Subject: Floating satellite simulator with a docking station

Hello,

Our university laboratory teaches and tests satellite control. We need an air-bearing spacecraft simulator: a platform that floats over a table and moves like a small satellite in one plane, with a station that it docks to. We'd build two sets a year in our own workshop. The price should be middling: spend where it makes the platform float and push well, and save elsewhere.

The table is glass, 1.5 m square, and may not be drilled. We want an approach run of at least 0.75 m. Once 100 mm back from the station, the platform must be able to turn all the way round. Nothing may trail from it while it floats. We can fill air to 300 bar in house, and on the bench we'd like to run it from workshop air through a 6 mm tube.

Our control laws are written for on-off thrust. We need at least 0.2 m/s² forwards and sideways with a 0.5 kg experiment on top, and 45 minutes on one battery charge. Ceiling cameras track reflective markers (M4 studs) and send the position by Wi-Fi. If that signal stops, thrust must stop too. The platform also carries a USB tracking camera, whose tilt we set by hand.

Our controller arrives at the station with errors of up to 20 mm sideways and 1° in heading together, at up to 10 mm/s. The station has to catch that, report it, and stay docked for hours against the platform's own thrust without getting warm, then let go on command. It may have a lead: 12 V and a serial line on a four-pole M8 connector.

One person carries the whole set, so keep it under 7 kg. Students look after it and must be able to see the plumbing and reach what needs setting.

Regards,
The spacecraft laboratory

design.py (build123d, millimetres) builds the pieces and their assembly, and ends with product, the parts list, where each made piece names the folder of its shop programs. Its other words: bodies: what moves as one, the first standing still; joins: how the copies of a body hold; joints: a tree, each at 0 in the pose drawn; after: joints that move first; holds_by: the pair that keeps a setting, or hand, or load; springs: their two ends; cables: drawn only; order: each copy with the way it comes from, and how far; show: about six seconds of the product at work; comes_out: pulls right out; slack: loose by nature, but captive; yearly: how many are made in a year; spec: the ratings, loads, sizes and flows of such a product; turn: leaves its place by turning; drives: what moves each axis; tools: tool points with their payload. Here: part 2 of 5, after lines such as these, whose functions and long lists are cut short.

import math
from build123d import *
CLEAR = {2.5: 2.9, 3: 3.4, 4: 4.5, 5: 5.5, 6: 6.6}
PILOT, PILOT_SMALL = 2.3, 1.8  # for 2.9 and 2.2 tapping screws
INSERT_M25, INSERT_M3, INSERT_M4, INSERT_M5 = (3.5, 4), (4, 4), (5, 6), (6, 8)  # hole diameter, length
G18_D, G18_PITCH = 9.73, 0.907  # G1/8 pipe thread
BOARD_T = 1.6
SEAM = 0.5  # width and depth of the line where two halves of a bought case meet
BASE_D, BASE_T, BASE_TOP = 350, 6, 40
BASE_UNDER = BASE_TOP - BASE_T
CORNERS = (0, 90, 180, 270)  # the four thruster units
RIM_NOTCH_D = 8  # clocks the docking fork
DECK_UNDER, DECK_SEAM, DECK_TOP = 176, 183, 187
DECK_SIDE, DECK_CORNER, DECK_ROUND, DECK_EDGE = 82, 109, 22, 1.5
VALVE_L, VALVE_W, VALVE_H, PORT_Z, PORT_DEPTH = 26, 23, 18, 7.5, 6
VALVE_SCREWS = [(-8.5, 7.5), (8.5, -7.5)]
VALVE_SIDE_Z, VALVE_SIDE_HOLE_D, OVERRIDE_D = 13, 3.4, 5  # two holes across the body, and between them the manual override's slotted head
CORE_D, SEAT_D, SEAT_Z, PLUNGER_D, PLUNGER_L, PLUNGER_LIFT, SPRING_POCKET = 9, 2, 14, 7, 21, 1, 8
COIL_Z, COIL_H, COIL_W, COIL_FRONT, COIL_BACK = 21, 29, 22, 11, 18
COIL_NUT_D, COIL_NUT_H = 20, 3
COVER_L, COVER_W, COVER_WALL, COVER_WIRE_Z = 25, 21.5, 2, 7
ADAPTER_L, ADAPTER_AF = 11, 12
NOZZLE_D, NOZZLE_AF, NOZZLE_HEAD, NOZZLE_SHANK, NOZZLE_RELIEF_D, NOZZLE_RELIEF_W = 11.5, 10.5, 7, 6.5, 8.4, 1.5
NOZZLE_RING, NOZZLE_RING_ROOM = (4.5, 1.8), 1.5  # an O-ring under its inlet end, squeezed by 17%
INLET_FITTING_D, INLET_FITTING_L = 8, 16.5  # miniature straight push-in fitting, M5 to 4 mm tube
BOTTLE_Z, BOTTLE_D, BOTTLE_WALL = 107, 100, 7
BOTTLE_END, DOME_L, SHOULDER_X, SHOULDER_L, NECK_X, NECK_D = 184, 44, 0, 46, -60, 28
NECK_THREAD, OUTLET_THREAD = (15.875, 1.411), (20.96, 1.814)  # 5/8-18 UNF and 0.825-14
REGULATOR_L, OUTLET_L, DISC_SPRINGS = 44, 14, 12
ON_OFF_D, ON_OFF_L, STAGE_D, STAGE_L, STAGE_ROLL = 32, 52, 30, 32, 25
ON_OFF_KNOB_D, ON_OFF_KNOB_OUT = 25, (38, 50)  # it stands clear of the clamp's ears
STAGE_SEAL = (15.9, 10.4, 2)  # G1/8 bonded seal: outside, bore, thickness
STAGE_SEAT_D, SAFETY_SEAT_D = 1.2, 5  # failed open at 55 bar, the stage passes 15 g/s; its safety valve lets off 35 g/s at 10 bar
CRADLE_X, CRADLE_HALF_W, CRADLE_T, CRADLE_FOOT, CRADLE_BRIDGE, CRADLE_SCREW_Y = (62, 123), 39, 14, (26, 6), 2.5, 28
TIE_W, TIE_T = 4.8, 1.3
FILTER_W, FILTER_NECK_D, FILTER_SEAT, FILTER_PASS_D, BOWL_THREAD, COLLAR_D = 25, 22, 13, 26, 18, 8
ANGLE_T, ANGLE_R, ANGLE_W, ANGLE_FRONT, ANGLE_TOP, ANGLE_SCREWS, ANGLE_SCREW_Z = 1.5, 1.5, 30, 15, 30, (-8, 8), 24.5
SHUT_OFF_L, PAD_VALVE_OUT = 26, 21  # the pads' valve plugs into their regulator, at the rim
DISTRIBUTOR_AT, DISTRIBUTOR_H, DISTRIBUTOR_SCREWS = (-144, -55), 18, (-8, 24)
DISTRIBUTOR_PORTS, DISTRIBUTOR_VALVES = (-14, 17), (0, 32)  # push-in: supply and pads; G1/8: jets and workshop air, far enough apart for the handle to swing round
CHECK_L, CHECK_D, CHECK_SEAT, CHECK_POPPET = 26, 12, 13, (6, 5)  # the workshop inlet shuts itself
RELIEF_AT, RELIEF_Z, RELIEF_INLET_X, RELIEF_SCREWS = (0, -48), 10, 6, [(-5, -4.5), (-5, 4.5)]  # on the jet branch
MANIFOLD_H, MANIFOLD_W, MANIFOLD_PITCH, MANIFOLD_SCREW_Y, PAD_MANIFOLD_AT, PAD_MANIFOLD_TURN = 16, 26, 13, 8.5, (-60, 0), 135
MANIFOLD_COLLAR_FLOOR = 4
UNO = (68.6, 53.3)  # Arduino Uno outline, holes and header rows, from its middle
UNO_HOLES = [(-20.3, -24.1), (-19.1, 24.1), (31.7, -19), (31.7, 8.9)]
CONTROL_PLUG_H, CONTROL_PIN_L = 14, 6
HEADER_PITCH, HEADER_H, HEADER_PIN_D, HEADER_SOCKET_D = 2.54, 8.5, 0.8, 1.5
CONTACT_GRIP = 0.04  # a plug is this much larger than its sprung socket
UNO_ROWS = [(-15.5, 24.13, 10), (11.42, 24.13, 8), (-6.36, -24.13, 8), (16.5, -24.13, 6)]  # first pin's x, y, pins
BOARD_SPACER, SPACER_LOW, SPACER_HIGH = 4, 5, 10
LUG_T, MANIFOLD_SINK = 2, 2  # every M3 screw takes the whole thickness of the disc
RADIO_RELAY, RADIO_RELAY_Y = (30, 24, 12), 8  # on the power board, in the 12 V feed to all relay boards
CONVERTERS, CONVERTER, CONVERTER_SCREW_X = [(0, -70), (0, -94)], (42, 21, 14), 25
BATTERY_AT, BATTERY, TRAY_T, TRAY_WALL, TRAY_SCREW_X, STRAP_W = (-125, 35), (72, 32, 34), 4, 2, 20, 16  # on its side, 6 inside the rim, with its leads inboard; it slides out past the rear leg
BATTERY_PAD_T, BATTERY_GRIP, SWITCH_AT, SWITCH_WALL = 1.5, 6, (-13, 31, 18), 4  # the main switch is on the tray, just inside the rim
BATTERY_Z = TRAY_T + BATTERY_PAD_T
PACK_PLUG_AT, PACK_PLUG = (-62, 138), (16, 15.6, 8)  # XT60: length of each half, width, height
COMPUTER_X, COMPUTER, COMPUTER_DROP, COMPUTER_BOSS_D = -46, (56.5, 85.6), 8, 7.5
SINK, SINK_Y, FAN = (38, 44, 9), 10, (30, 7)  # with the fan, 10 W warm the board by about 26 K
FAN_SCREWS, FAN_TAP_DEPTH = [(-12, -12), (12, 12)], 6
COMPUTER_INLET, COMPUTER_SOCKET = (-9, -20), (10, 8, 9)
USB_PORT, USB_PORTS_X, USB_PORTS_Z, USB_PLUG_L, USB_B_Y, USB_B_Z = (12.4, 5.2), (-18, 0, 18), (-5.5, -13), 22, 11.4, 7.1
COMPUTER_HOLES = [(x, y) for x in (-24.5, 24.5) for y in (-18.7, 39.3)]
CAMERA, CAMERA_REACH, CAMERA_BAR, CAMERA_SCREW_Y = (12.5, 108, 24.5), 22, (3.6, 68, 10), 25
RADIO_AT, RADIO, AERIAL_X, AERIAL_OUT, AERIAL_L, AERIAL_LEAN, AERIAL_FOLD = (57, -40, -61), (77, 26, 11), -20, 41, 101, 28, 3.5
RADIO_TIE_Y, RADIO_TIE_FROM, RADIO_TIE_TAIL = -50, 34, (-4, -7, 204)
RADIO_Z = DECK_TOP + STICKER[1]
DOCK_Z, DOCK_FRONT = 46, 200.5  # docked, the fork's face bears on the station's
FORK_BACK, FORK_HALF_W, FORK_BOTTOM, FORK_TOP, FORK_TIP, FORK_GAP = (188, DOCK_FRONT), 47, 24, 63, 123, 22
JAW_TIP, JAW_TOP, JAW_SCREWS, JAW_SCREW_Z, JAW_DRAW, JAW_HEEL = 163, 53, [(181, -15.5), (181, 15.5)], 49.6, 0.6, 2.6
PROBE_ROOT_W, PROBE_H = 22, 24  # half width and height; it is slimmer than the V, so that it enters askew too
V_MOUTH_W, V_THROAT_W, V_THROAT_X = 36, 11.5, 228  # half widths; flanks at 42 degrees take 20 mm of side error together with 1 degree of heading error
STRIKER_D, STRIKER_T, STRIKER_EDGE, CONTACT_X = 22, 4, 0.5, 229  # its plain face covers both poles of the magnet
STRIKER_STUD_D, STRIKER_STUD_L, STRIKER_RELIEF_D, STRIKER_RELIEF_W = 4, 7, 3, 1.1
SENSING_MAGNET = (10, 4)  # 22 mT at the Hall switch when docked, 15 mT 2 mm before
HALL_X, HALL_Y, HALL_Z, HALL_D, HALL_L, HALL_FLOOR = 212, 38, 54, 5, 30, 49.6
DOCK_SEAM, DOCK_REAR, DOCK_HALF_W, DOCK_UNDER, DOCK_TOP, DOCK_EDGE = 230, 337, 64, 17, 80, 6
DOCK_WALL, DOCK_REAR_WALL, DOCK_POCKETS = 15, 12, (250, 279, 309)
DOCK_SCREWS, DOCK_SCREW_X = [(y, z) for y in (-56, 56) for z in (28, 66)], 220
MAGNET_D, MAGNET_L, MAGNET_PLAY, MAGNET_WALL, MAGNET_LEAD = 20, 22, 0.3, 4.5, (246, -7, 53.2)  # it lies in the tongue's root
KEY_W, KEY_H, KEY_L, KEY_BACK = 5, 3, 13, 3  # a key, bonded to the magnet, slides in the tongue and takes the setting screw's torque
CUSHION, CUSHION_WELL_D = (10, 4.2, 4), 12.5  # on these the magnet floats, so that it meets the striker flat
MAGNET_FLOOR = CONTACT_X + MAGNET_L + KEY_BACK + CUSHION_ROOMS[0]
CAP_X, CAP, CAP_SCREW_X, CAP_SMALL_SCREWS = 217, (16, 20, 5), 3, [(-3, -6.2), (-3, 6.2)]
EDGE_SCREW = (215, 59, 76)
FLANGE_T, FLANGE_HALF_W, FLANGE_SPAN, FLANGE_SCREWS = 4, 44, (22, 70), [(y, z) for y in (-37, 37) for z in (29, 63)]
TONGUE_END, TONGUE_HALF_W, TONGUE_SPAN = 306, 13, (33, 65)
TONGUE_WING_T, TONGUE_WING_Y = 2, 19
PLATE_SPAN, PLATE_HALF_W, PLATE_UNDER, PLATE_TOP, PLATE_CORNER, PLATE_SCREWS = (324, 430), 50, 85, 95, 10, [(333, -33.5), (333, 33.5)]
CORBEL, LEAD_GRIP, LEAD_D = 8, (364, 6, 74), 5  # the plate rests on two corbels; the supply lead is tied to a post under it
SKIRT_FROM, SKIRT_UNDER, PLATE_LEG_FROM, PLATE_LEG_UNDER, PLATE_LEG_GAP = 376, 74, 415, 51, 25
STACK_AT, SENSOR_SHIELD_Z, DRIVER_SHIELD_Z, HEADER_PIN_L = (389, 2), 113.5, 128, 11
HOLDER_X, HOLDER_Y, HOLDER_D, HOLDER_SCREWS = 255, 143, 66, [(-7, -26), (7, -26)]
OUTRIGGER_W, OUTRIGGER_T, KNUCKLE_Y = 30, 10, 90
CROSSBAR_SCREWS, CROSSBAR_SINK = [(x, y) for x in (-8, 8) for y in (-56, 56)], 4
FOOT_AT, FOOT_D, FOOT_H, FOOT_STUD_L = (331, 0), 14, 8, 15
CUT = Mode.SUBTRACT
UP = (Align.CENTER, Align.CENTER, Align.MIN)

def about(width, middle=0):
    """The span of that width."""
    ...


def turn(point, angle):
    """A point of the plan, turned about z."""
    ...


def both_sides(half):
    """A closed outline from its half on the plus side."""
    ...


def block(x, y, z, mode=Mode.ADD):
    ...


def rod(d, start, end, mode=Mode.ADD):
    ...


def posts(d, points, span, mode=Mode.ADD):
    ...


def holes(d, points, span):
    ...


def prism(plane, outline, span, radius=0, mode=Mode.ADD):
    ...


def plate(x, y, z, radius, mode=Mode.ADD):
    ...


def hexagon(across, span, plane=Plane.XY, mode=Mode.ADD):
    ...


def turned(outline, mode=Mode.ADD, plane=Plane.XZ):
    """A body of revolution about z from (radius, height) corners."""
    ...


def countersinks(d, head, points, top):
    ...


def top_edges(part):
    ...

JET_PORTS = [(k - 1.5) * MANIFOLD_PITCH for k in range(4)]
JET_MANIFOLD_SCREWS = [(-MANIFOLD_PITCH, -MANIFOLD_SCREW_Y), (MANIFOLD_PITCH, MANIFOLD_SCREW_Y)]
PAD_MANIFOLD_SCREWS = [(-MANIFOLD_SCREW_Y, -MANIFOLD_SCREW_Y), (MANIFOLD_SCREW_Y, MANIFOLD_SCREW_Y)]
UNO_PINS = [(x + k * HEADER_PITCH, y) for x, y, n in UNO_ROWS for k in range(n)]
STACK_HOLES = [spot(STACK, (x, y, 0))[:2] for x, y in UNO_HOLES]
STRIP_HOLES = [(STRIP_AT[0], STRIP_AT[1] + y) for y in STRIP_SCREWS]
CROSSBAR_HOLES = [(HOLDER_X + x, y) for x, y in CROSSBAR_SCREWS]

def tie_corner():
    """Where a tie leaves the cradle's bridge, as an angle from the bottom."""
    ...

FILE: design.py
# Docking fork

def make_docking_fork():
    shelf = BASE_TOP - JAW_DRAW
    with BuildPart() as fork:
        block(FORK_BACK, about(2 * FORK_HALF_W), (FORK_BOTTOM, FORK_TOP))
        chamfer(fork.edges().filter_by(Axis.X).group_by(Axis.Z)[-1], 3)
        for side in (-1, 1):
            prong = [(FORK_TIP, FORK_GAP), (FORK_BACK[0], FORK_GAP), (FORK_BACK[0], FORK_HALF_W), (FORK_TIP + 35, FORK_HALF_W), (FORK_TIP, FORK_HALF_W - 5)]
            prism(Plane.XY, [(x, side * y) for x, y in prong], (FORK_BOTTOM + 2, BASE_UNDER))
        block((JAW_TIP, FORK_BACK[0]), about(2 * FORK_HALF_W), (FORK_BOTTOM, BASE_UNDER))
        block((JAW_TIP, FORK_BACK[0]), about(2 * FORK_GAP), (BASE_UNDER, shelf))
        holes(BASE_D + 0.2, [(0, 0)], (BASE_UNDER, shelf))  # seats on the rim
        posts(RIM_NOTCH_D - 0.3, [(BASE_D / 2, 0)], (BASE_UNDER, shelf))  # keys into the rim's notch
        holes(8, [(CRADLE_X[1], -CRADLE_SCREW_Y), (CRADLE_X[1], CRADLE_SCREW_Y)], (FORK_BOTTOM, BASE_UNDER))  # clears the cradle's screws
        prism(Plane.XZ, [(FORK_TIP, FORK_BOTTOM + 2), (JAW_TIP, FORK_BOTTOM + 2), (FORK_TIP, BASE_UNDER - 3)], about(2 * FORK_HALF_W), mode=CUT)
        seat = CONTACT_X - STRIKER_T
        prism(Plane.XY, both_sides([(FORK_BACK[1], PROBE_ROOT_W), (seat, STRIKER_D / 2 - STRIKER_EDGE)]), about(PROBE_H, DOCK_Z))
        holes(CLEAR[3], [(FORK_BACK[0] + 4, 0)], (FORK_TOP - 6, FORK_TOP))  # spare hole
        rod(INSERT_M4[0], (seat - INSERT_M4[1] - 2, 0, DOCK_Z), (seat, 0, DOCK_Z), CUT)
        block((FORK_BACK[0] - JAW_HEEL, FORK_BACK[0]), about(2 * FORK_GAP), (shelf, BASE_TOP))  # the jaw's heel rests here, so that its toe bears flat on the disc
        holes(INSERT_M4[0], JAW_SCREWS, (shelf - INSERT_M4[1] - 2, shelf))
        for y in (-HALL_Y, HALL_Y):
            rod(SENSING_MAGNET[0] + 0.2, (FORK_BACK[1] - SENSING_MAGNET[1], y, HALL_Z), (FORK_BACK[1], y, HALL_Z), CUT)
    return fork.part


def make_fork_jaw():
    with BuildPart() as jaw:
        prism(Plane.XY, both_sides([(FORK_BACK[0] - 0.3, FORK_GAP), (JAW_TIP + 4, FORK_GAP), (JAW_TIP, FORK_GAP - 9)]), (BASE_TOP, JAW_TOP), 1.5)
        holes(CLEAR[4], JAW_SCREWS, (BASE_TOP, JAW_TOP))
        holes(8.6, JAW_SCREWS, (JAW_SCREW_Z, JAW_TOP))
    return jaw.part


def make_striker():
    r, stud, relief = STRIKER_D / 2, STRIKER_STUD_D / 2, STRIKER_RELIEF_D / 2
    with BuildPart() as striker:
        turned([(0, -STRIKER_STUD_L), (relief, -STRIKER_STUD_L), (stud, stud - relief - STRIKER_STUD_L), (stud, -STRIKER_RELIEF_W), (relief, -STRIKER_RELIEF_W), (relief, 0),
                (r - STRIKER_EDGE, 0), (r, STRIKER_EDGE), (r, STRIKER_T - STRIKER_EDGE), (r - STRIKER_EDGE, STRIKER_T), (0, STRIKER_T)])
    return striker.part


# Docking station

def dock_section(part, span, top):
    block(span, about(2 * DOCK_HALF_W), (DOCK_UNDER, top))
    chamfer(part.edges().filter_by(Axis.X).group_by(Axis.Z)[-1], DOCK_EDGE)


def make_dock_front():
    with BuildPart() as front:
        dock_section(front, (DOCK_FRONT, DOCK_SEAM), DOCK_TOP)
        prism(Plane.XY, both_sides([(DOCK_FRONT, V_MOUTH_W), (V_THROAT_X, V_THROAT_W), (DOCK_SEAM, V_THROAT_W)]), about(PROBE_H + 6, DOCK_Z), mode=CUT)
        for y, z in DOCK_SCREWS:
            rod(CLEAR[4], (DOCK_FRONT, y, z), (DOCK_SEAM, y, z), CUT)
            rod(8.6, (DOCK_FRONT, y, z), (DOCK_SCREW_X, y, z), CUT)
        for y, z in FLANGE_SCREWS:
            rod(INSERT_M4[0], (DOCK_SEAM - INSERT_M4[1] - 2, y, z), (DOCK_SEAM, y, z), CUT)
        for side in (-1, 1):
            holes(HALL_D + 0.4, [(HALL_X, side * HALL_Y)], (HALL_FLOOR, DOCK_TOP))
            holes(PILOT, [(CAP_X + CAP_SCREW_X, side * HALL_Y)], (DOCK_TOP - 9, DOCK_TOP))
            holes(PILOT_SMALL, [(CAP_X + x, side * HALL_Y + y) for x, y in CAP_SMALL_SCREWS], (DOCK_TOP - 6, DOCK_TOP))
            block(about(5, EDGE_SCREW[0]), (side * (EDGE_SCREW[1] - 4), side * DOCK_HALF_W), (EDGE_SCREW[2], DOCK_TOP), CUT)  # notch and anchor screw for a wire tie
            holes(PILOT_SMALL, [(EDGE_SCREW[0], side * EDGE_SCREW[1])], (EDGE_SCREW[2] - 5, EDGE_SCREW[2]))
    return front.part


def make_dock_frame():
    top, inner = DOCK_TOP - 0.6, DOCK_HALF_W - DOCK_WALL
    with BuildPart() as frame:
        dock_section(frame, (DOCK_SEAM, DOCK_REAR), top)
        chamfer(frame.faces().sort_by(Axis.X)[-1].edges().filter_by(Axis.Z), 2.5)
        block((DOCK_SEAM, DOCK_REAR - DOCK_REAR_WALL), about(2 * inner), (DOCK_UNDER, top), CUT)
        for side in (-1, 1):
            corbel = [(PLATE_SPAN[0] + 2, PLATE_UNDER), (PLATE_SPAN[0] + 2, top), (DOCK_REAR, PLATE_UNDER - CORBEL - 3), (DOCK_REAR + CORBEL, PLATE_UNDER - 3), (DOCK_REAR + CORBEL, PLATE_UNDER)]
            prism(Plane.XZ, corbel, about(14, side * PLATE_SCREWS[1][1]))
            with Locations(*[(x, side * (inner + 4.5), top) for x in DOCK_POCKETS]):
                Box(11, 5, 14, mode=CUT)
        holes(INSERT_M4[0], [*CROSSBAR_HOLES, FOOT_AT], (DOCK_UNDER, DOCK_UNDER + INSERT_M4[1] + 3))
        holes(INSERT_M4[0], PLATE_SCREWS, (PLATE_UNDER - INSERT_M4[1] - 2, PLATE_UNDER))
        for y, z in DOCK_SCREWS:
            rod(INSERT_M4[0], (DOCK_SEAM, y, z), (DOCK_SEAM + INSERT_M4[1] + 2, y, z), CUT)
        rod(10, (DOCK_REAR - DOCK_REAR_WALL, 0, TONGUE_SPAN[1] - 4), (DOCK_REAR, 0, TONGUE_SPAN[1] - 4), CUT)  # the magnet's lead
        rod(7, (DOCK_REAR - DOCK_REAR_WALL, 0, DOCK_Z), (DOCK_REAR, 0, DOCK_Z), CUT)  # a driver sets the magnet's depth through here
    return frame.part


def make_crossbar():
    top, under = DOCK_UNDER, DOCK_UNDER - OUTRIGGER_T
    with BuildPart() as bar:
        with BuildSketch(Plane.XY.offset(under)):
            SlotCenterToCenter(2 * KNUCKLE_Y, OUTRIGGER_W, rotation=90)
        extrude(amount=OUTRIGGER_T)
        chamfer(bar.faces().sort_by(Axis.Z)[0].edges(), 1)
        holes(CLEAR[4], CROSSBAR_SCREWS, (under, top))
        holes(8.6, CROSSBAR_SCREWS, (under, under + CROSSBAR_SINK))
        holes(INSERT_M5[0], [(0, -KNUCKLE_Y), (0, KNUCKLE_Y)], (under, top))
    return bar.part


def make_outrigger():
    """The origin is the suction holder's axis; the knuckle lies toward -y."""
    span, knuckle = (DOCK_UNDER, DOCK_UNDER + OUTRIGGER_T), KNUCKLE_Y - HOLDER_Y
    with BuildPart() as arm:
        block(about(OUTRIGGER_W), (knuckle, HOLDER_SCREWS[0][1] + 7), span)
        fillet(arm.edges().filter_by(Axis.Z).group_by(Axis.Y)[-1], 3)
        posts(OUTRIGGER_W, [(0, knuckle)], span)
        chamfer(top_edges(arm), 1)
        posts(OUTRIGGER_W - 6, [(0, knuckle)], (span[0], span[1] + 2))
        holes(CLEAR[5], [(0, knuckle)], (span[0], span[1] + 2))
        holes(CLEAR[4], HOLDER_SCREWS, span)
    return arm.part


def make_dock_tongue():
    flange, top = DOCK_SEAM + FLANGE_T, TONGUE_SPAN[1]
    with BuildPart() as tongue:
        plate((DOCK_SEAM - 10, TONGUE_END), about(2 * TONGUE_HALF_W), TONGUE_SPAN, 6)
        chamfer(top_edges(tongue), 1)
        block((DOCK_SEAM - 10, DOCK_SEAM), about(2 * FLANGE_HALF_W), FLANGE_SPAN, CUT)
        block((DOCK_SEAM, DOCK_SEAM + TONGUE_WING_T), about(2 * TONGUE_WING_Y), TONGUE_SPAN)
        rod(MAGNET_D + 2 * MAGNET_PLAY, (DOCK_SEAM, 0, DOCK_Z), (MAGNET_FLOOR, 0, DOCK_Z), CUT)
        block((DOCK_SEAM, MAGNET_FLOOR), about(KEY_W + 2 * MAGNET_PLAY), (DOCK_Z, DOCK_Z + MAGNET_D / 2 + KEY_H + 2 * MAGNET_PLAY), CUT)  # keyway
        rod(CLEAR[4], (MAGNET_FLOOR, 0, DOCK_Z), (TONGUE_END, 0, DOCK_Z), CUT)
        rod(CUSHION_WELL_D, (MAGNET_FLOOR + MAGNET_WALL, 0, DOCK_Z), (TONGUE_END, 0, DOCK_Z), CUT)
        block((DOCK_SEAM, MAGNET_FLOOR), about(5, MAGNET_LEAD[1] - 0.5), (DOCK_Z + 2, top - 5), CUT)  # the magnet's lead rises in this groove
        block((flange + 1, TONGUE_END), (-TONGUE_HALF_W, -TONGUE_HALF_W + 3), (top - 7, top), CUT)  # the lead lies in this rebate
        block((flange + 1, flange + 22), (-TONGUE_HALF_W, -TONGUE_HALF_W + 8), (top - 9, top - 1.6), CUT)
    return tongue.part


def make_magnet_key():
    """Its disc lies on the magnet's back, at z = 0, and its key along the magnet's side."""
    r = MAGNET_D / 2
    with BuildPart() as key:
        Cylinder(r, KEY_BACK, align=UP)
        block((-r - KEY_H, 0), about(KEY_W), (-KEY_L, KEY_BACK))
        holes(MAGNET_D + 0.2, [(0, 0)], (-KEY_L, 0))
        holes(CLEAR[4], [(0, 0)], (0, KEY_BACK))
    return key.part


def make_tongue_holder():
    """It slides over the tongue and presses its wings on the dock's front."""
    flange, window = DOCK_SEAM + FLANGE_T, (TONGUE_SPAN[0] - 0.3, TONGUE_SPAN[1] + 0.3)
    with BuildPart() as holder:
        block((DOCK_SEAM, flange), about(2 * FLANGE_HALF_W), FLANGE_SPAN)
        fillet(holder.edges().filter_by(Axis.X), 4)
        block((DOCK_SEAM, flange), about(2 * TONGUE_HALF_W + 0.6), window, CUT)
        block((DOCK_SEAM, DOCK_SEAM + TONGUE_WING_T), about(2 * TONGUE_WING_Y + 0.6), window, CUT)
        for y, z in FLANGE_SCREWS:
            rod(CLEAR[4], (DOCK_SEAM, y, z), (flange, y, z), CUT)
    return holder.part


def make_board_plate():
    front, rear = PLATE_SPAN
    with BuildPart() as table:
        block(PLATE_SPAN, about(2 * PLATE_HALF_W), (PLATE_LEG_UNDER, PLATE_TOP))
        chamfer(table.edges().filter_by(Axis.Z), PLATE_CORNER)
        chamfer(top_edges(table), 1)
        block((front, SKIRT_FROM), about(2 * PLATE_HALF_W), (PLATE_LEG_UNDER, PLATE_UNDER), CUT)
        block((front, PLATE_LEG_FROM), about(2 * PLATE_HALF_W), (PLATE_LEG_UNDER, SKIRT_UNDER), CUT)
        block((front, rear - 12), about(2 * PLATE_HALF_W - 12), (PLATE_LEG_UNDER, PLATE_UNDER), CUT)
        block(PLATE_SPAN, about(2 * PLATE_LEG_GAP), (PLATE_LEG_UNDER, SKIRT_UNDER), CUT)
        plate((front - 10, front + 20), about(9), (PLATE_UNDER, PLATE_TOP), 4, CUT)  # notch for the supply lead
        x, y, z = LEAD_GRIP
        post = (y + LEAD_D / 2, y + 1.5 * LEAD_D)
        block(about(10, x), post, (z - 3, PLATE_UNDER))
        block(about(3.4, x), post, (z + 3, z + 5), CUT)
        holes(CLEAR[4], PLATE_SCREWS, (PLATE_UNDER, PLATE_TOP))
        countersinks(CLEAR[4], 8.96, PLATE_SCREWS, PLATE_TOP)
        holes(PILOT_SMALL, STACK_HOLES, (PLATE_TOP - 8.5, PLATE_TOP))
        holes(PILOT_SMALL, STRIP_HOLES, (PLATE_UNDER, PLATE_UNDER + 7))
    return table.part


def make_sensor_cap():
    with BuildPart() as cap:
        plate(about(CAP[0]), about(CAP[1]), (0, CAP[2]), 0.8)
        holes(CLEAR[3], [(CAP_SCREW_X, 0)], (0, CAP[2]))
        holes(6.2, [(CAP_SCREW_X, 0)], (2, CAP[2]))
        holes(2.5, CAP_SMALL_SCREWS, (0, CAP[2]))
        holes(4.6, CAP_SMALL_SCREWS, (2, CAP[2]))
        holes(3.4, [(HALL_X - CAP_X, 0)], (0, CAP[2]))
    return cap.part


# Standard parts

def make_pan_screw(d, length, head, high, point=0):
    with BuildPart() as screw:
        tip = [(0.3, -length), (d / 2, point - length)] if point else [(0.38 * d, -length), (d / 2, 0.12 * d - length)]
        turned([(0, -length), *tip, (d / 2, 0), (head / 2, 0), (head / 2, 0.45 * high), (0.43 * head, 0.78 * high), (0.29 * head, high), (0, high)])
        with Locations(Pos(0, 0, high), Pos(0, 0, high) * Rot(0, 0, 90)):
            Box(0.55 * head, 0.14 * head, 1.1 * high, mode=CUT)
    return screw.part


def make_countersunk_screw(d, length, cross=False):
    with BuildPart() as screw:
        turned([(0, -length), (0.4 * d, -length), (d / 2, 0.1 * d - length), (d / 2, -0.62 * d), (1.12 * d, 0), (0, 0)])
        if cross:
            with PolarLocations(0, 2, 0, 180):
                Box(1.1 * d, 0.28 * d, 0.8 * d, mode=CUT)
        else:
            hexagon(2 if d == 3 else 2.5, (-0.44 * d, 0), mode=CUT)
    return screw.part


def make_cap_screw(d, length, head):
    with BuildPart() as screw:
        turned([(0, -length), (0.38 * d, -length), (d / 2, 0.12 * d - length), (d / 2, 0), (head / 2, 0), (head / 2, 0.9 * d), (head / 2 - 0.08 * d, d), (0, d)])
        hexagon(d - 1, (0.45 * d, d), mode=CUT)
    return screw.part


def make_nut(d, across, high):
    with BuildPart() as nut:
        hexagon(across, (0, high))
        holes(d, [(0, 0)], (0, high))
    return nut.part


def make_lock_nut(d, across, flats, high):
    with BuildPart() as nut:
        hexagon(across, (0, flats))
        turned([(0, flats), (0.47 * across, flats), (0.4 * across, high), (0, high)])
        holes(d, [(0, 0)], (0, high))
    return nut.part


def make_sleeve(outside, bore, span):
    with BuildPart() as sleeve:
        turned([(bore / 2, span[0]), (outside / 2, span[0]), (outside / 2, span[1]), (bore / 2, span[1])])
    return sleeve.part


def make_pin(d, length, edge=0.4):
    with BuildPart() as pin:
        Cylinder(d / 2, length, align=UP)
        chamfer(pin.edges().filter_by(GeomType.CIRCLE), edge)
    return pin.part


# Bought units: thruster valves

def make_valve_body():
    half, flank, core, coil_top = VALVE_L / 2, VALVE_W / 2, SEAT_Z + PLUNGER_L + PLUNGER_LIFT, COIL_Z + COIL_H
    with BuildPart() as body:
        plate(about(VALVE_L), about(VALVE_W), (0, VALVE_H), 1)
        turned([(0, VALVE_H), (7.5, VALVE_H), (7.5, COIL_Z), (CORE_D / 2, COIL_Z), (CORE_D / 2, coil_top), (4, coil_top), (4, coil_top + COIL_NUT_H), (0, coil_top + COIL_NUT_H)])
        hexagon(4, (coil_top, coil_top + COIL_NUT_H), mode=CUT)
        turned([(2, SEAT_Z - 1.5), (5, SEAT_Z - 1.5), (5, SEAT_Z + 2), (PLUNGER_D / 2 + 0.05, SEAT_Z + 2), (PLUNGER_D / 2 + 0.05, core), (0, core), (0, SEAT_Z), (2, SEAT_Z)], CUT)
        for side in (-1, 1):
            rod(5, (side * half, 0, PORT_Z), (side * (half - PORT_DEPTH), 0, PORT_Z), CUT)
            block(about(20), (side * flank, side * (flank - 0.4)), (2, 9), CUT)  # seat of the rating plate
        for x, _ in VALVE_SCREWS:
            rod(VALVE_SIDE_HOLE_D, (x, -flank, VALVE_SIDE_Z), (x, flank, VALVE_SIDE_Z), CUT)
        rod(OVERRIDE_D + 1, (0, -flank, VALVE_SIDE_Z), (0, 1.5 - flank, VALVE_SIDE_Z), CUT)
        rod(OVERRIDE_D, (0, -flank, VALVE_SIDE_Z), (0, 1.5 - flank, VALVE_SIDE_Z))
        block(about(0.8), (-flank, 1 - flank), about(OVERRIDE_D, VALVE_SIDE_Z), CUT)
        rod(SEAT_D, (-half, 0, PORT_Z), (-2.6, 0, PORT_Z), CUT)
        holes(SEAT_D, [(-3.7, 0)], (PORT_Z, SEAT_Z - 1))
        rod(SEAT_D, (half, 0, PORT_Z), (-1.1, 0, PORT_Z), CUT)
        holes(SEAT_D - 0.1, [(0, 0)], (PORT_Z, SEAT_Z))
        holes(3.2, VALVE_SCREWS, (0, VALVE_H))
    return body.part


def make_valve_plunger():
    top = SEAT_Z + PLUNGER_L
    with BuildPart() as plunger:
        turned([(0, SEAT_Z), (PLUNGER_D / 2 - 1, SEAT_Z), (PLUNGER_D / 2, SEAT_Z + 1), (PLUNGER_D / 2, top), (1.9, top), (1.9, top - SPRING_POCKET), (0, top - SPRING_POCKET)])
    return plunger.part


def make_coil():
    with BuildPart() as coil:
        block((-COIL_BACK, COIL_FRONT), about(COIL_W), (0, COIL_H))
        fillet(coil.edges().filter_by(Axis.Z).group_by(Axis.X)[-1], 3)
        chamfer(top_edges(coil), 0.6)
        holes(CORE_D + 0.1, [(0, 0)], (0, COIL_H))
        rod(3, (-COIL_BACK, 0, COIL_H / 2), (-COIL_BACK + 7, 0, COIL_H / 2), CUT)
        for y in (-5.5, 5.5):
            block((-COIL_BACK - 10, -COIL_BACK), about(0.8, y), about(6.3, COVER_WIRE_Z + 1))
    return coil.part


def make_coil_nut():
    r = COIL_NUT_D / 2
    with BuildPart() as nut:
        turned([(4, 0), (r - 0.5, 0), (r, 0.5), (r, COIL_NUT_H - 0.7), (r - 0.7, COIL_NUT_H), (4.6, COIL_NUT_H), (4, COIL_NUT_H - 0.6)])
    return nut.part


def make_nozzle_adapter():
    with BuildPart() as adapter:
        hexagon(ADAPTER_AF, (0, 6))
        turned([(0, -4.5), (2.5, -4.5), (2.5, 0), (5.9, 0), (5.9, ADAPTER_L), (0, ADAPTER_L)])
        holes(G18_D, [(0, 0)], (ADAPTER_L - NOZZLE_SHANK - NOZZLE_RING_ROOM, ADAPTER_L))
        holes(2.5, [(0, 0)], (-4.5, ADAPTER_L))
    return adapter.part


def make_valve_inlet():
    """The thread points to -z; a key in its bore tightens it."""
    r, collar = INLET_FITTING_D / 2, INLET_FITTING_L - 1.2
    with BuildPart() as inlet:
        turned([(0, -4), (2.5, -4), (2.5, 0), (r, 0), (r, collar - 1), (r - 1, collar - 1), (r - 1, collar), (r, collar), (r, INLET_FITTING_L), (0, INLET_FITTING_L)])
        hexagon(2.5, (-4, 3), mode=CUT)
        holes(4.2, [(0, 0)], (3, INLET_FITTING_L))
    return inlet.part


def make_pad_barb():
    with BuildPart() as barb:
        hexagon(4.5, (0, 2.5))
        turned([(0, -3), (1.5, -3), (1.5, 0), (1.4, 2.5), (1.4, 5), (1.7, 5), (1.2, 7), (0, 7)])
        holes(1.4, [(0, 0)], (-3, 7))
    return barb.part

# Bought units: bottle and high-pressure stages; their z runs rearward

def make_bottle():
    r, barrel = BOTTLE_D / 2, (NECK_X - BOTTLE_END + DOME_L, NECK_X - SHOULDER_X)
    with BuildPart() as bottle:
        for wall, mode in ((0, Mode.ADD), (BOTTLE_WALL, CUT)):
            with BuildSketch(Plane.XZ) as section:
                with Locations((0, sum(barrel) / 2)):
                    Rectangle(2 * (r - wall), barrel[1] - barrel[0])
                for z, length in zip(barrel, (DOME_L, SHOULDER_L)):
                    with Locations((0, z)):
                        Ellipse(r - wall, length - wall)
                split(bisect_by=Plane.YZ)
            revolve(section.sketch, Axis.Z, mode=mode)
            posts(NECK_THREAD[0] if wall else NECK_D, [(0, 0)], (barrel[1] + SHOULDER_L - 12, 0), mode)
        holes(NECK_THREAD[0] + 3, [(0, 0)], (-2.4, 0))  # takes the neck's O-ring
    return bottle.part


def make_bottle_tie():
    r = BOTTLE_D / 2
    lift = math.degrees(math.acos(r / (r + CRADLE_BRIDGE)))
    with BuildPart() as tie:
        with BuildSketch(Plane.YZ):
            for more, mode in ((TIE_T, Mode.ADD), (0, CUT)):
                low = turn((0, -r - CRADLE_BRIDGE - more), tie_corner() + 1)
                high = turn((0, -r - more), tie_corner() + 1 + lift)
                with BuildLine():
                    ThreePointArc((-low[0], low[1]), (0, -r - CRADLE_BRIDGE - more), low)
                    Line(low, high)
                    ThreePointArc(high, (0, r + more), (-high[0], high[1]))
                    Line((-high[0], high[1]), (-low[0], low[1]))
                make_face(mode=mode)
        extrude(amount=TIE_W / 2, both=True)
        with Locations(Rot(-tie_corner() - lift - 8, 0, 0)):
            block(about(8), about(8), (-r - 6, -r - 0.3))
    return tie.part


def make_regulator_body():
    with BuildPart() as body:
        turned([(1.5, -13), (4.5, -13), (4.5, -16), (NECK_THREAD[0] / 2, -16), (NECK_THREAD[0] / 2, 0), (14, 0), (14, 28), (11, 28), (11, 36),
                (8.1, 36), (8.1, 20), (3.55, 20), (3.55, 6), (1.5, 6)])
        for a in CORNERS:
            rod(G18_D, (*turn((6.5, 0), a), 12), (*turn((15, 0), a), 12), CUT)
            rod(12.5, (*turn((13, 0), a), 12), (*turn((15, 0), a), 12), CUT)
    return body.part


def make_regulator_bonnet():
    r, end = OUTLET_THREAD[0] / 2, REGULATOR_L + OUTLET_L
    with BuildPart() as bonnet:
        turned([(11, 28), (14, 28), (14, REGULATOR_L - 2), (12, REGULATOR_L), (r, REGULATOR_L), (r, end - 4), (7.5, end - 4), (7.5, end - 2), (9, end - 2), (9, end),
                (1.6, end), (1.6, 53), (3.5, 53), (3.5, 41), (8.1, 41), (8.1, 36), (11, 36)])
    return bonnet.part


def make_regulator_piston():
    with BuildPart() as piston:
        turned([(0, 6.4), (3.5, 6.4), (3.5, 34), (8, 34), (8, 36.1), (6.5, 36.1), (6.5, 38.5), (8, 38.5), (8, 39), (1.25, 39), (1.25, 8), (0, 8)])
        rod(1.5, (-4, 0, 9), (4, 0, 9), CUT)
    return piston.part


def make_disc_springs():
    step = 14 / DISC_SPRINGS
    with BuildPart() as stack:
        for k in range(DISC_SPRINGS):
            low, a, b = 20 + k * step, *((3.7, 7.9) if k % 2 else (7.9, 3.7))
            edge = 0.4 if a < b else -0.4
            turned([(a, low), (a + edge, low), (b, low + step - 0.8), (b, low + step), (b - edge, low + step), (a, low + 0.8)])
    return stack.part


def make_pin_valve():
    with BuildPart() as pin:
        turned([(0, 44), (1.8, 44), (1.8, 50), (3.2, 50), (3.2, 53), (1.4, 53), (1.4, 57.5), (0, 57.5)])
    return pin.part


def make_o_ring(bore, cord):
    with BuildPart() as ring:
        Torus((bore + cord) / 2, cord / 2)
    return ring.part


def make_port_plug(outline):
    """A fill nipple or burst plug with a G1/8 thread and a hexagon."""
    with BuildPart() as plug:
        posts(G18_D, [(0, 0)], (-6, 0))
        hexagon(10, (0, 4))
        if outline:
            turned([(0, 4), *outline, (0, outline[-1][1])])
    return plug.part


def make_gauge_case(d, stem, high):
    bezel = stem + high - 3
    with BuildPart() as case:
        turned([(0, -5), (G18_D / 2, -5), (G18_D / 2, 0), (5.5, 0), (5.5, stem), (d / 2 - 1, stem), (d / 2, stem + 1),
                (d / 2, bezel - SEAM), (d / 2 - SEAM, bezel), (d / 2, bezel + SEAM), (d / 2, stem + high - 0.5), (d / 2 - 0.5, stem + high),
                (d / 2 - 1.8, stem + high), (d / 2 - 1.8, stem + high - 2.5), (0, stem + high - 2.5)])
    return case.part


def make_gauge_dial(d):
    with BuildPart() as dial:
        Cylinder(d / 2 - 1.8, 1, align=UP)
        posts(3, [(0, 0)], (1, 1.8))
        prism(Plane.XY, [(-3, -0.8), (d / 2 - 5.5, 0), (-3, 0.8)], (1, 1.5))
        with Locations((0, 0, 1)), PolarLocations(d / 2 - 3.8, 11, -45, 297):
            Box(2.4, 0.5, 0.6, mode=CUT)
    return dial.part


def make_on_off_adapter():
    r = ON_OFF_D / 2
    with BuildPart() as adapter:
        turned([(OUTLET_THREAD[0] / 2, 0), (r - 1, 0), (r, 1), (r, ON_OFF_L), (G18_D / 2, ON_OFF_L), (G18_D / 2, ON_OFF_L - 9), (2, ON_OFF_L - 9), (2, OUTLET_L + 0.5),
                (9.05, OUTLET_L + 0.5), (9.05, OUTLET_L - 4), (OUTLET_THREAD[0] / 2, OUTLET_L - 4)])
        near, far = ON_OFF_KNOB_OUT
        rod(8, (0, r - 2, 9), (0, near, 9))
        rod(ON_OFF_KNOB_D, (0, near, 9), (0, far, 9))
        for a in range(0, 360, 45):  # flutes
            x, z = turn((ON_OFF_KNOB_D / 2 + 1, 0), a)
            rod(5, (x, near, 9 + z), (x, far, 9 + z), CUT)
    return adapter.part


def make_second_stage():
    """Outlet on +x, safety valve on -x, gauge on +y."""
    r, middle, stud = STAGE_D / 2, STAGE_L / 2, -7 - STAGE_SEAL[2]
    with BuildPart() as stage:
        turned([(2, stud), (G18_D / 2, stud), (G18_D / 2, 0), (r - 1, 0), (r, 1), (r, STAGE_L - 4), (r - 4, STAGE_L), (0, STAGE_L), (0, middle), (STAGE_SEAT_D / 2, middle), (STAGE_SEAT_D / 2, 8), (2, 8)])
        hexagon(5, (STAGE_L - 4, STAGE_L), mode=CUT)
        for x, y in ((1, 0), (-1, 0), (0, 1)):
            rod(20, (13 * x, 13 * y, middle), (r * x, r * y, middle), CUT)
            rod(G18_D, (5.5 * x, 5.5 * y, middle), (r * x, r * y, middle), CUT)
            rod(6 if x else 3, (0, 0, middle), (r * x, r * y, middle), CUT)
    return stage.part


def make_safety_valve():
    with BuildPart() as valve:
        turned([(0, -6), (G18_D / 2, -6), (G18_D / 2, 0), (6, 0), (6, 18), (5, 20), (0, 20)])
        hexagon(13, (0, 5))
        holes(SAFETY_SEAT_D, [(0, 0)], (-6, 5))
        rod(4.5, (-7, 0, 9), (7, 0, 9), CUT)  # vents, above the seat
        rod(4, (0, -7, 9), (0, 7, 9), CUT)
    return valve.part


def make_tube_fitting():
    with BuildPart() as fitting:
        turned([(0, -6), (G18_D / 2, -6), (G18_D / 2, 0), (5.9, 0), (5.9, 19), (0, 19)])
        hexagon(13, (0, 5))
        hexagon(12, (9, 18))
        holes(4.5, [(0, 0)], (-6, 19))
        holes(6.2, [(0, 0)], (2, 19))
    return fitting.part


# Bought units: low-pressure side

def make_shut_off_valve(stem=0):
    """With a stem of that length for a push-in port, or else with a thread."""
    r, end = (3.1, -stem) if stem else (G18_D / 2, -6)
    with BuildPart() as valve:
        turned([(0, end), (r, end), (r, 0), (5.5, 0), (5.5, 5), (7, 6), (7, SHUT_OFF_L - 4), (5.5, SHUT_OFF_L - 3), (5.5, SHUT_OFF_L), (0, SHUT_OFF_L)])
        hexagon(12, (0, 5))
        rod(7, (0, 0, 11), (20, 0, 11))
        block((14, 21), about(5), (3, 19))
        holes(4, [(0, 0)], (end, SHUT_OFF_L))
        holes(6.2, [(0, 0)], (SHUT_OFF_L - 10, SHUT_OFF_L))
    return valve.part


def make_non_return_valve():
    """Workshop air comes in at the top and pushes the poppet off its seat; air from the bottle holds it shut."""
    r = CHECK_D / 2
    with BuildPart() as valve:
        turned([(0, -6), (G18_D / 2, -6), (G18_D / 2, 0), (r, 0), (r, CHECK_L - 3), (r - 1, CHECK_L - 2), (r - 1, CHECK_L), (0, CHECK_L)])
        hexagon(13, (0, 6))
        holes(4, [(0, 0)], (-6, CHECK_L))
        holes(CHECK_POPPET[0] + 2, [(0, 0)], (0, CHECK_SEAT))
        holes(6.2, [(0, 0)], (CHECK_L - 10, CHECK_L))
    return valve.part


def make_distributor():
    first, last = min(DISTRIBUTOR_PORTS), max(DISTRIBUTOR_VALVES)
    with BuildPart() as distributor:
        plate((first - 7, last + 9), about(16), (0, DISTRIBUTOR_H), 4)
        holes(G18_D, [(x, 0) for x in DISTRIBUTOR_VALVES], (10, DISTRIBUTOR_H))
        holes(6.2, [(x, 0) for x in DISTRIBUTOR_PORTS], (9, DISTRIBUTOR_H))
        rod(4.5, (first, 0, 11.5), (last, 0, 11.5), CUT)
        holes(3, [(x, 0) for x in DISTRIBUTOR_SCREWS], (0, 7.5))
    return distributor.part


def make_relief_valve():
    with BuildPart() as valve:
        block((RELIEF_SCREWS[0][0] - 5, 0), about(17), (0, LUG_T))
        block((0, 20), about(14), (0, RELIEF_Z + 7))
        rod(14, (20, 0, RELIEF_Z), (46, 0, RELIEF_Z))
        rod(6.2, (RELIEF_INLET_X, -4, RELIEF_Z), (RELIEF_INLET_X, 7, RELIEF_Z), CUT)
        rod(G18_D, (39, 0, RELIEF_Z), (46, 0, RELIEF_Z), CUT)
        holes(CLEAR[3], RELIEF_SCREWS, (0, LUG_T))
    return valve.part


def make_silencer():
    with BuildPart() as silencer:
        turned([(0, -6), (G18_D / 2, -6), (G18_D / 2, 0), (6.5, 0), (6.5, 3), (6, 3), (5, 12), (0, 12)])
    return silencer.part


def manifold_block(length, ports, screws):
    """Push-in ports for 4 mm tube on both sides, and a G1/8 inlet at +x."""
    end = length / 2
    plate((-end, end), about(MANIFOLD_W), about(MANIFOLD_H), 2)
    rod(15, (end, 0, 0), (end + 6, 0, 0))
    rod(G18_D, (end - 2, 0, 0), (end + 6, 0, 0), CUT)
    rod(5, (min(ports) - 2.5, 0, 0), (end, 0, 0), CUT)
    for x in ports:
        rod(8, (x, -MANIFOLD_W / 2 - 2, 0), (x, -MANIFOLD_W / 2, 0))
        rod(8, (x, MANIFOLD_W / 2, 0), (x, MANIFOLD_W / 2 + 2, 0))
        rod(4.2, (x, -MANIFOLD_W, 0), (x, MANIFOLD_W, 0), CUT)
    holes(CLEAR[3], screws, about(MANIFOLD_H))
    holes(6.2, screws, (-MANIFOLD_H / 2, -MANIFOLD_H / 2 + MANIFOLD_SINK))


def make_jet_manifold():
    with BuildPart() as manifold:
        manifold_block(4 * MANIFOLD_PITCH, JET_PORTS, JET_MANIFOLD_SCREWS)
        holes(6.2, [(0, 0)], (0, MANIFOLD_H / 2))  # to the relief valve
        holes(COLLAR_D + 0.1, [(0, 0)], (MANIFOLD_COLLAR_FLOOR, MANIFOLD_H / 2))
    return manifold.part


def make_pad_manifold():
    with BuildPart() as manifold:
        manifold_block(MANIFOLD_W, [0], PAD_MANIFOLD_SCREWS)
        rod(4.2, (-MANIFOLD_W, 0, 0), (0, 0, 0), CUT)
    return manifold.part


def make_filter_body():
    half = FILTER_W / 2
    with BuildPart() as body:
        block(about(FILTER_W), about(FILTER_W + 3), (-15, 10))
        chamfer(body.edges().filter_by(Axis.Z), 4)
        turned([(0, -29), (10, -29), (11, -27), (11, -15), (12, -15), (12, 10), (14, 10), (14, FILTER_SEAT), (FILTER_NECK_D / 2, FILTER_SEAT), (FILTER_NECK_D / 2, 22),
                (7, 22), (7, 34), (0, 34)])
        holes(BOWL_THREAD, [(0, 0)], (-29, -22))
        rod(11, (0, -half, 0), (0, -half - 3, 0))
        rod(G18_D, (0, -half + 3, 0), (0, -half - 3, 0), CUT)
        for side in (-1, 1):
            rod(6.2, (side * 2, 0, 0), (side * 15, 0, 0), CUT)
            rod(COLLAR_D, (side * (half - 4), 0, 0), (side * 15, 0, 0), CUT)
            block((side * (half - 0.3), side * half), about(14), (-13, -8), CUT)
    return body.part


def make_filter_knob():
    with BuildPart() as knob:
        turned([(0, 34), (7, 34), (7, 22), (10.5, 22), (10.5, 34), (10, 36), (9.5, 48), (8, 50), (0, 50)])
        with Locations((0, 0, 28)), PolarLocations(10.5, 8):
            Box(1.4, 1.2, 12, mode=CUT)
    return knob.part


def make_filter_nut():
    low = FILTER_SEAT + ANGLE_T
    with BuildPart() as nut:
        turned([(FILTER_NECK_D / 2, low), (15, low), (15, low + 4), (13.5, low + 7), (FILTER_NECK_D / 2, low + 7)])
    return nut.part


def make_filter_bowl():
    with BuildPart() as bowl:
        turned([(8.5, -29), (10.5, -29), (10.5, -54), (8, -59), (6, -60), (6, -64), (3, -64), (3, -70), (0, -70), (0, -56), (8.5, -52)])
        posts(9, [(0, 0)], (-44, -29))  # filter element
        posts(BOWL_THREAD, [(0, 0)], (-31, -23))
        with Locations((0, 0, -44)), PolarLocations(10.5, 12):  # ribs
            Box(1.4, 1.4, 16)
    return bowl.part


def make_filter_latch():
    """It locks the bowl."""
    with BuildPart() as latch:
        block(about(10), (-FILTER_W / 2 - 3, -8), (-27, -16))
        chamfer(latch.faces().sort_by(Axis.Y)[0].edges(), 1)
        holes(22, [(0, 0)], (-27, -16))
    return latch.part


def make_filter_drain():
    with BuildPart() as drain:
        turned([(0, -70), (3, -70), (3, -64), (7.5, -64), (7, -72), (3.5, -74), (2.8, -80), (0, -80)])
        with Locations((0, 0, -68)), PolarLocations(7.8, 6):
            Cylinder(1.5, 10, mode=CUT)
    return drain.part


def make_collar():
    """The release collar of a 6 mm push-in port."""
    with BuildPart() as collar:
        turned([(3.1, -4), (COLLAR_D / 2, -4), (COLLAR_D / 2, 0), (6, 0), (6, 2.5), (3.1, 2.5)])
    return collar.part


def make_plug_in_elbow():
    with BuildPart() as elbow:
        rod(6.2, (4, 0, 0), (22, 0, 0))
        rod(9, (19, 0, 0), (29, 0, 0))
        with Locations((29, 0, 0)):
            Sphere(5.6)
        rod(10.5, (29, 0, 0), (29, 9, 0))
        rod(13, (29, 8, 0), (29, 18, 0))
        rod(COLLAR_D, (29, 18, 0), (29, 21, 0))
        rod(12, (29, 19, 0), (29, 21, 0))  # release collar
        rod(4, (4, 0, 0), (29, 0, 0), CUT)
        rod(6.2, (29, -2.5, 0), (29, 21, 0), CUT)
    return elbow.part


# Bought units: electrics

def header_strips(span):
    for x, y, pins in UNO_ROWS:
        block((x - HEADER_PITCH / 2, x + (pins - 0.5) * HEADER_PITCH), about(2.5, y), span)


def make_microcontroller():
    with BuildPart() as board:
        plate(about(UNO[0]), about(UNO[1]), (0, BOARD_T), 1)
        holes(3.2, UNO_HOLES, (0, BOARD_T))
    return board.part


def make_microcontroller_parts():
    with BuildPart() as parts:
        header_strips((BOARD_T, BOARD_T + HEADER_H))
        holes(HEADER_PIN_D - CONTACT_GRIP, UNO_PINS, (SENSOR_SHIELD_Z - HEADER_PIN_L - PLATE_TOP - SPACER_LOW, BOARD_T + HEADER_H))
        block((-UNO[0] / 2 - 2, -UNO[0] / 2 + 10), about(9, -19), (BOARD_T, BOARD_T + 10.5))
        rod(6, (-UNO[0] / 2 - 2, -19, BOARD_T + 6), (-UNO[0] / 2 + 7, -19, BOARD_T + 6), CUT)
        block((-5.5, 29), about(9, -10), (BOARD_T, BOARD_T + 6))
    return parts.part


def make_microcontroller_socket():
    with BuildPart() as socket:  # USB type B
        block((-UNO[0] / 2 - 6, -UNO[0] / 2 + 10), about(12, USB_B_Y), (BOARD_T, BOARD_T + 10.5))
        block((-UNO[0] / 2 - 6, -UNO[0] / 2 + 3), about(8.5, USB_B_Y), about(7.5, USB_B_Z), CUT)
    return socket.part


def make_stacking_headers():
    with BuildPart() as headers:
        header_strips((BOARD_T, BOARD_T + HEADER_H))
        holes(HEADER_SOCKET_D, UNO_PINS, (BOARD_T, BOARD_T + HEADER_H))
    return headers.part


def make_header_pin():
    """A long tail under the board, and a socket for the next tail above it."""
    tail, bore, top = HEADER_PIN_D / 2, (HEADER_PIN_D - CONTACT_GRIP) / 2, BOARD_T + HEADER_H - 1
    seat = DRIVER_SHIELD_Z - HEADER_PIN_L - SENSOR_SHIELD_Z
    with BuildPart() as pin:
        turned([(0, -HEADER_PIN_L), (tail, -HEADER_PIN_L), (tail, BOARD_T), (HEADER_SOCKET_D / 2, BOARD_T), (HEADER_SOCKET_D / 2, top), (bore, top), (bore, seat), (0, seat)])
    return pin.part


def power_plug_section(at, span, larger, mode=Mode.ADD):
    """A cut corner keys it."""
    x, y = COMPUTER_SOCKET[0] / 2 - 1 + larger, COMPUTER_SOCKET[1] / 2 - 1 + larger
    prism(Plane.XY, [(at[0] + u, at[1] + v) for u, v in ((-x, -y), (x, -y), (x, y - 2), (x - 2, y), (-x, y))], span, mode=mode)


def make_computer():
    width, length = COMPUTER
    with BuildPart() as computer:
        plate(about(width), about(length), (-BOARD_T, 0), 3)
        holes(2.7, COMPUTER_HOLES, (-BOARD_T, 0))
        block(about(SINK[0]), about(SINK[1], SINK_Y), (-BOARD_T - 3, -BOARD_T))
        with GridLocations(5, 1, 8, 1):
            block(about(1.5), about(SINK[1], SINK_Y), (-BOARD_T - SINK[2], -BOARD_T - 3))
        tips, bosses = -BOARD_T - SINK[2], [(x, SINK_Y + y) for x, y in FAN_SCREWS]
        posts(6, bosses, (tips, -BOARD_T))
        holes(2.5, bosses, (tips, tips + FAN_TAP_DEPTH))
        mouth = -BOARD_T - COMPUTER_SOCKET[2]
        block(about(COMPUTER_SOCKET[0], COMPUTER_INLET[0]), about(COMPUTER_SOCKET[1], COMPUTER_INLET[1]), (mouth, -BOARD_T))
        power_plug_section(COMPUTER_INLET, (mouth, -BOARD_T - 2), 0, CUT)
        for x in USB_PORTS_X:
            block(about(14.5, x), (-length / 2 - 2, -length / 2 + 15), (-BOARD_T - 15, -BOARD_T))
            for z in USB_PORTS_Z:
                block(about(USB_PORT[0], x), (-length / 2 - 2, -length / 2 + 8), about(USB_PORT[1], z), CUT)  # USB type A
    return computer.part


def make_computer_fan():
    """It hangs from z = 0 and blows up into the fins."""
    size, high = FAN
    with BuildPart() as fan:
        plate(about(size), about(size), (-high, 0), 2.5)
        holes(size - 2, [(0, 0)], (-high, 0))
        holes(CLEAR[2.5], FAN_SCREWS, (-high, 0))
        posts(14, [(0, 0)], (0.5 - high, 0))
        with Locations((0, 0, -0.5)), PolarLocations(10.5, 4, 45):  # struts
            Box(8, 1.5, 1)
        with Locations((0, 0, -4)), PolarLocations(10, 7):  # blades
            Box(6.6, 6, 0.8, rotation=(35, 0, 0))
    return fan.part


def make_power_plug():
    with BuildPart() as plug:
        power_plug_section((0, 0), (-5, COMPUTER_SOCKET[2] - 2.5), CONTACT_GRIP / 2)
    return plug.part


def make_control_plug():
    with BuildPart() as plug:
        block(about(2 * HEADER_PITCH - 0.1), about(2.5), (0, CONTROL_PLUG_H))
        posts(HEADER_PIN_D, [(x, 0) for x in about(HEADER_PITCH)], (-CONTROL_PIN_L, 0))
    return plug.part


def make_usb_a_plug():
    """It goes in toward +y."""
    with BuildPart() as plug:
        block(about(USB_PORT[0] + CONTACT_GRIP), (0, 9), about(USB_PORT[1] + CONTACT_GRIP))
        prism(Plane.XY, [(7.5, 0), (-7.5, 0), (-7.5, 6 - USB_PLUG_L), (-4, -USB_PLUG_L), (4, -USB_PLUG_L), (7.5, 6 - USB_PLUG_L)], about(7.2), 1)
    return plug.part


def make_usb_b_plug():
    """It goes in toward +x, and its lead leaves toward +y."""
    with BuildPart() as plug:
        block((0, 8), about(8.5 + CONTACT_GRIP), about(7.5 + CONTACT_GRIP))
        plate((-14, 0), (-6, 12), about(11), 2)
    return plug.part


def make_converter():
    with BuildPart() as converter:
        plate(about(CONVERTER[0]), about(CONVERTER[1]), (0, CONVERTER[2]), 1.5)
        plate(about(2 * CONVERTER_SCREW_X + 7), about(10), (0, LUG_T), 3)
        with GridLocations(1, 4, 1, 5):
            block(about(CONVERTER[0]), about(2), (CONVERTER[2] - 2, CONVERTER[2]), CUT)
        holes(CLEAR[3], [(-CONVERTER_SCREW_X, 0), (CONVERTER_SCREW_X, 0)], (0, LUG_T))
    return converter.part


def make_radio_relay():
    with BuildPart() as relay:
        plate(about(RADIO_RELAY[0]), about(RADIO_RELAY[1]), (0, RADIO_RELAY[2]), 1)
    return relay.part


def make_battery():
    with BuildPart() as battery:
        Box(*BATTERY, align=UP)
        fillet(battery.edges().filter_by(Axis.X), 2)
    return battery.part


def make_battery_pad():
    with BuildPart() as pad:
        plate(about(BATTERY[0] - 2 * BATTERY_GRIP), about(BATTERY[1] - 2), (0, BATTERY_PAD_T), 2)
    return pad.part


def make_battery_strap():
    with BuildPart() as strap:
        block(about(STRAP_W), about(BATTERY[1] + 2.4), (0.2, BATTERY_Z + BATTERY[2] + 1.2))
        block(about(STRAP_W), about(BATTERY[1]), (1.4, BATTERY_Z + BATTERY[2]), CUT)
    return strap.part


def pack_plug_section(span, smaller=0, mode=Mode.ADD):
    """Two cut corners key it."""
    y, z, cut = PACK_PLUG[1] / 2 - smaller, PACK_PLUG[2] / 2 - smaller, 2.4 - smaller / 2
    prism(Plane.YZ, both_sides([(-y, z), (y - cut, z), (y, z - cut)]), span, mode=mode)


def make_pack_socket():
    with BuildPart() as socket:
        pack_plug_section((0, PACK_PLUG[0]))
        pack_plug_section((0, PACK_PLUG[0] / 2), 1, CUT)
    return socket.part


def make_pack_plug():
    with BuildPart() as plug:
        pack_plug_section((-PACK_PLUG[0] / 2, 0))
        pack_plug_section((0, PACK_PLUG[0] / 2 - 0.5), 1 - CONTACT_GRIP / 2)
    return plug.part


def make_main_switch():
    with BuildPart() as switch:
        block(about(13.2), about(7.9), (-9.7, 0))
        turned([(0, 0), (3, 0), (3, 9), (1, 9), (1.5, 19), (0, 19.5)])
        for x in (-4.7, 0):
            block(about(0.8, x), about(2), (-14, -9.7))
    return switch.part


def make_camera():
    with BuildPart() as camera:
        block((0, CAMERA[0]), about(CAMERA[1]), about(CAMERA[2]))
        fillet(camera.edges().filter_by(Axis.X), 3.5)
        fillet(camera.faces().sort_by(Axis.X)[0].edges(), 2)
        chamfer(camera.faces().sort_by(Axis.X)[-1].edges(), 0.6)
        for z in about(CAMERA[2]):  # the back shell's seam
            block(about(SEAM, 3), about(CAMERA[1] - 12), about(2 * SEAM, z), CUT)
        for side in (-1, 1):
            rod(3, (0, side * CAMERA_SCREW_Y, 0), (6, side * CAMERA_SCREW_Y, 0), CUT)
            seam = about(0.8, side * (CAMERA[1] / 2 - 6))
            for z in about(CAMERA[2]):
                block((3, CAMERA[0]), seam, about(1, z), CUT)
            rod(11, (CAMERA[0] - 1, side * 32, 0), (CAMERA[0], side * 32, 0), CUT)  # fisheye lenses
        block(about(1.85, CAMERA[0] / 2), about(12, CAMERA[1] / 2), about(12.2), CUT)  # USB 3 micro-B
    return camera.part


def make_camera_plug():
    with BuildPart() as plug:
        with BuildSketch(Plane.XZ):
            RectangleRounded(7.5, 15, 2)
        with BuildSketch(Plane.XZ.offset(-15)):
            RectangleRounded(7.5, 14, 2)
        with BuildSketch(Plane.XZ.offset(-17)):
            RectangleRounded(7, 9, 2)
        loft(ruled=True)
        rod(5, (0, 17, 0), (0, 22, 0))
        for y in (18, 20.5):  # strain relief
            rod(6.5, (0, y, 0), (0, y + 1.5, 0))
        block(about(1.85 + CONTACT_GRIP), (-5.5, 0), about(12.2 + CONTACT_GRIP))
    return plug.part


def make_radio():
    length, width, high = RADIO
    with BuildPart() as radio:
        plate(about(length), about(width), (0, high), 3.5)
        chamfer(top_edges(radio), 1)
        block(about(2.5, -length / 2 + 4.5), about(17), (high - 1.2, high), CUT)
        seam = about(SEAM, high - 3)  # between lid and shell
        block(about(length), about(width), seam, CUT)
        plate(about(length - 2 * SEAM), about(width - 2 * SEAM), seam, 3)
    return radio.part


def make_radio_metal():
    """Its USB type A plug and its SMA aerial socket."""
    length, width, high = RADIO
    with BuildPart() as metal:
        block((length / 2, length / 2 + 20), about(12), about(4.5, high / 2))
        for y in (-3, 3):  # latch windows
            block(about(2, length / 2 + 5.5), about(2.5, y), about(1, high / 2 + 2.25), CUT)
        rod(6.3, (AERIAL_X, -width / 2, high / 2), (AERIAL_X, -width / 2 - 4, high / 2))
        hexagon(8, (width / 2 + 4, width / 2 + 10), Plane.XZ.shift_origin((AERIAL_X, 0, high / 2)))
    return metal.part


def make_aerial():
    with BuildPart() as aerial:
        turned([(0, -4), (3.8, -4), (4.8, -3), (4.8, 13), (5, 13.5), (4.9, 52), (3.6, 68), (3.2, AERIAL_L - 12), (3.4, AERIAL_L - 11.5), (3.2, AERIAL_L), (0, AERIAL_L)],
               plane=Plane.XZ.rotated((-AERIAL_FOLD, 0, 0)))
        fillet(aerial.edges().filter_by(GeomType.CIRCLE).sort_by(Axis.Z)[-1], 2.5)
        rod(9.4, (0, 4, 0), (0, AERIAL_OUT - RADIO[1] / 2 - 10, 0))
        rod(6, (0, 0, 0), (0, 5, 0))
        rod(3, (-5.2, 0, 0.5), (5.2, 0, 0.5))  # the hinge's rivet
    return aerial.part


def make_usb_socket():
    with BuildPart() as socket:
        prism(Plane.XY, both_sides([(0, 9), (22, 9), (25, 7), (30, 6)]), about(10), 1)
        block((5, 18), about(11), (4.5, 5), CUT)  # thumb grip
        rod(6, (30, 0, 0), (37, 0, 0))
        for x in (31, 33.4, 35.8):  # strain relief
            rod(7.5, (x, 0, 0), (x + 1.2, 0, 0))
        block((0, 12), about(12 - CONTACT_GRIP), about(4.5 - CONTACT_GRIP), CUT)
    return socket.part


def make_radio_tie():
    """Round the radio, through a slot and round the deck's edge."""
    angle = math.radians(RADIO_AT[2])
    middle = RADIO_AT[0] + (RADIO_TIE_Y - RADIO_AT[1]) / math.tan(angle)
    left, right = about(RADIO[1] / abs(math.sin(angle)) + 2, middle)
    top = RADIO_Z + RADIO[2]
    with BuildPart() as tie:
        with BuildSketch(Plane.XZ):
            inside = Polygon((RADIO_TIE_FROM, DECK_UNDER), (DECK_SIDE, DECK_UNDER), (DECK_SIDE, DECK_TOP + 2), (right, top), (left, top), (RADIO_TIE_FROM, DECK_TOP + 2), align=None, mode=Mode.PRIVATE)
            offset(inside, 1)
            add(inside, mode=CUT)
        extrude(amount=1.25, both=True)
        block((DECK_SIDE + 0.5, DECK_SIDE + 4.5), about(4.5), (DECK_UNDER + 1, DECK_UNDER + 6))
        rod(1.6, (RADIO_TIE_FROM - 0.3, 0, DECK_TOP + 1.5), RADIO_TIE_TAIL)  # its untrimmed tail
    return tie.part
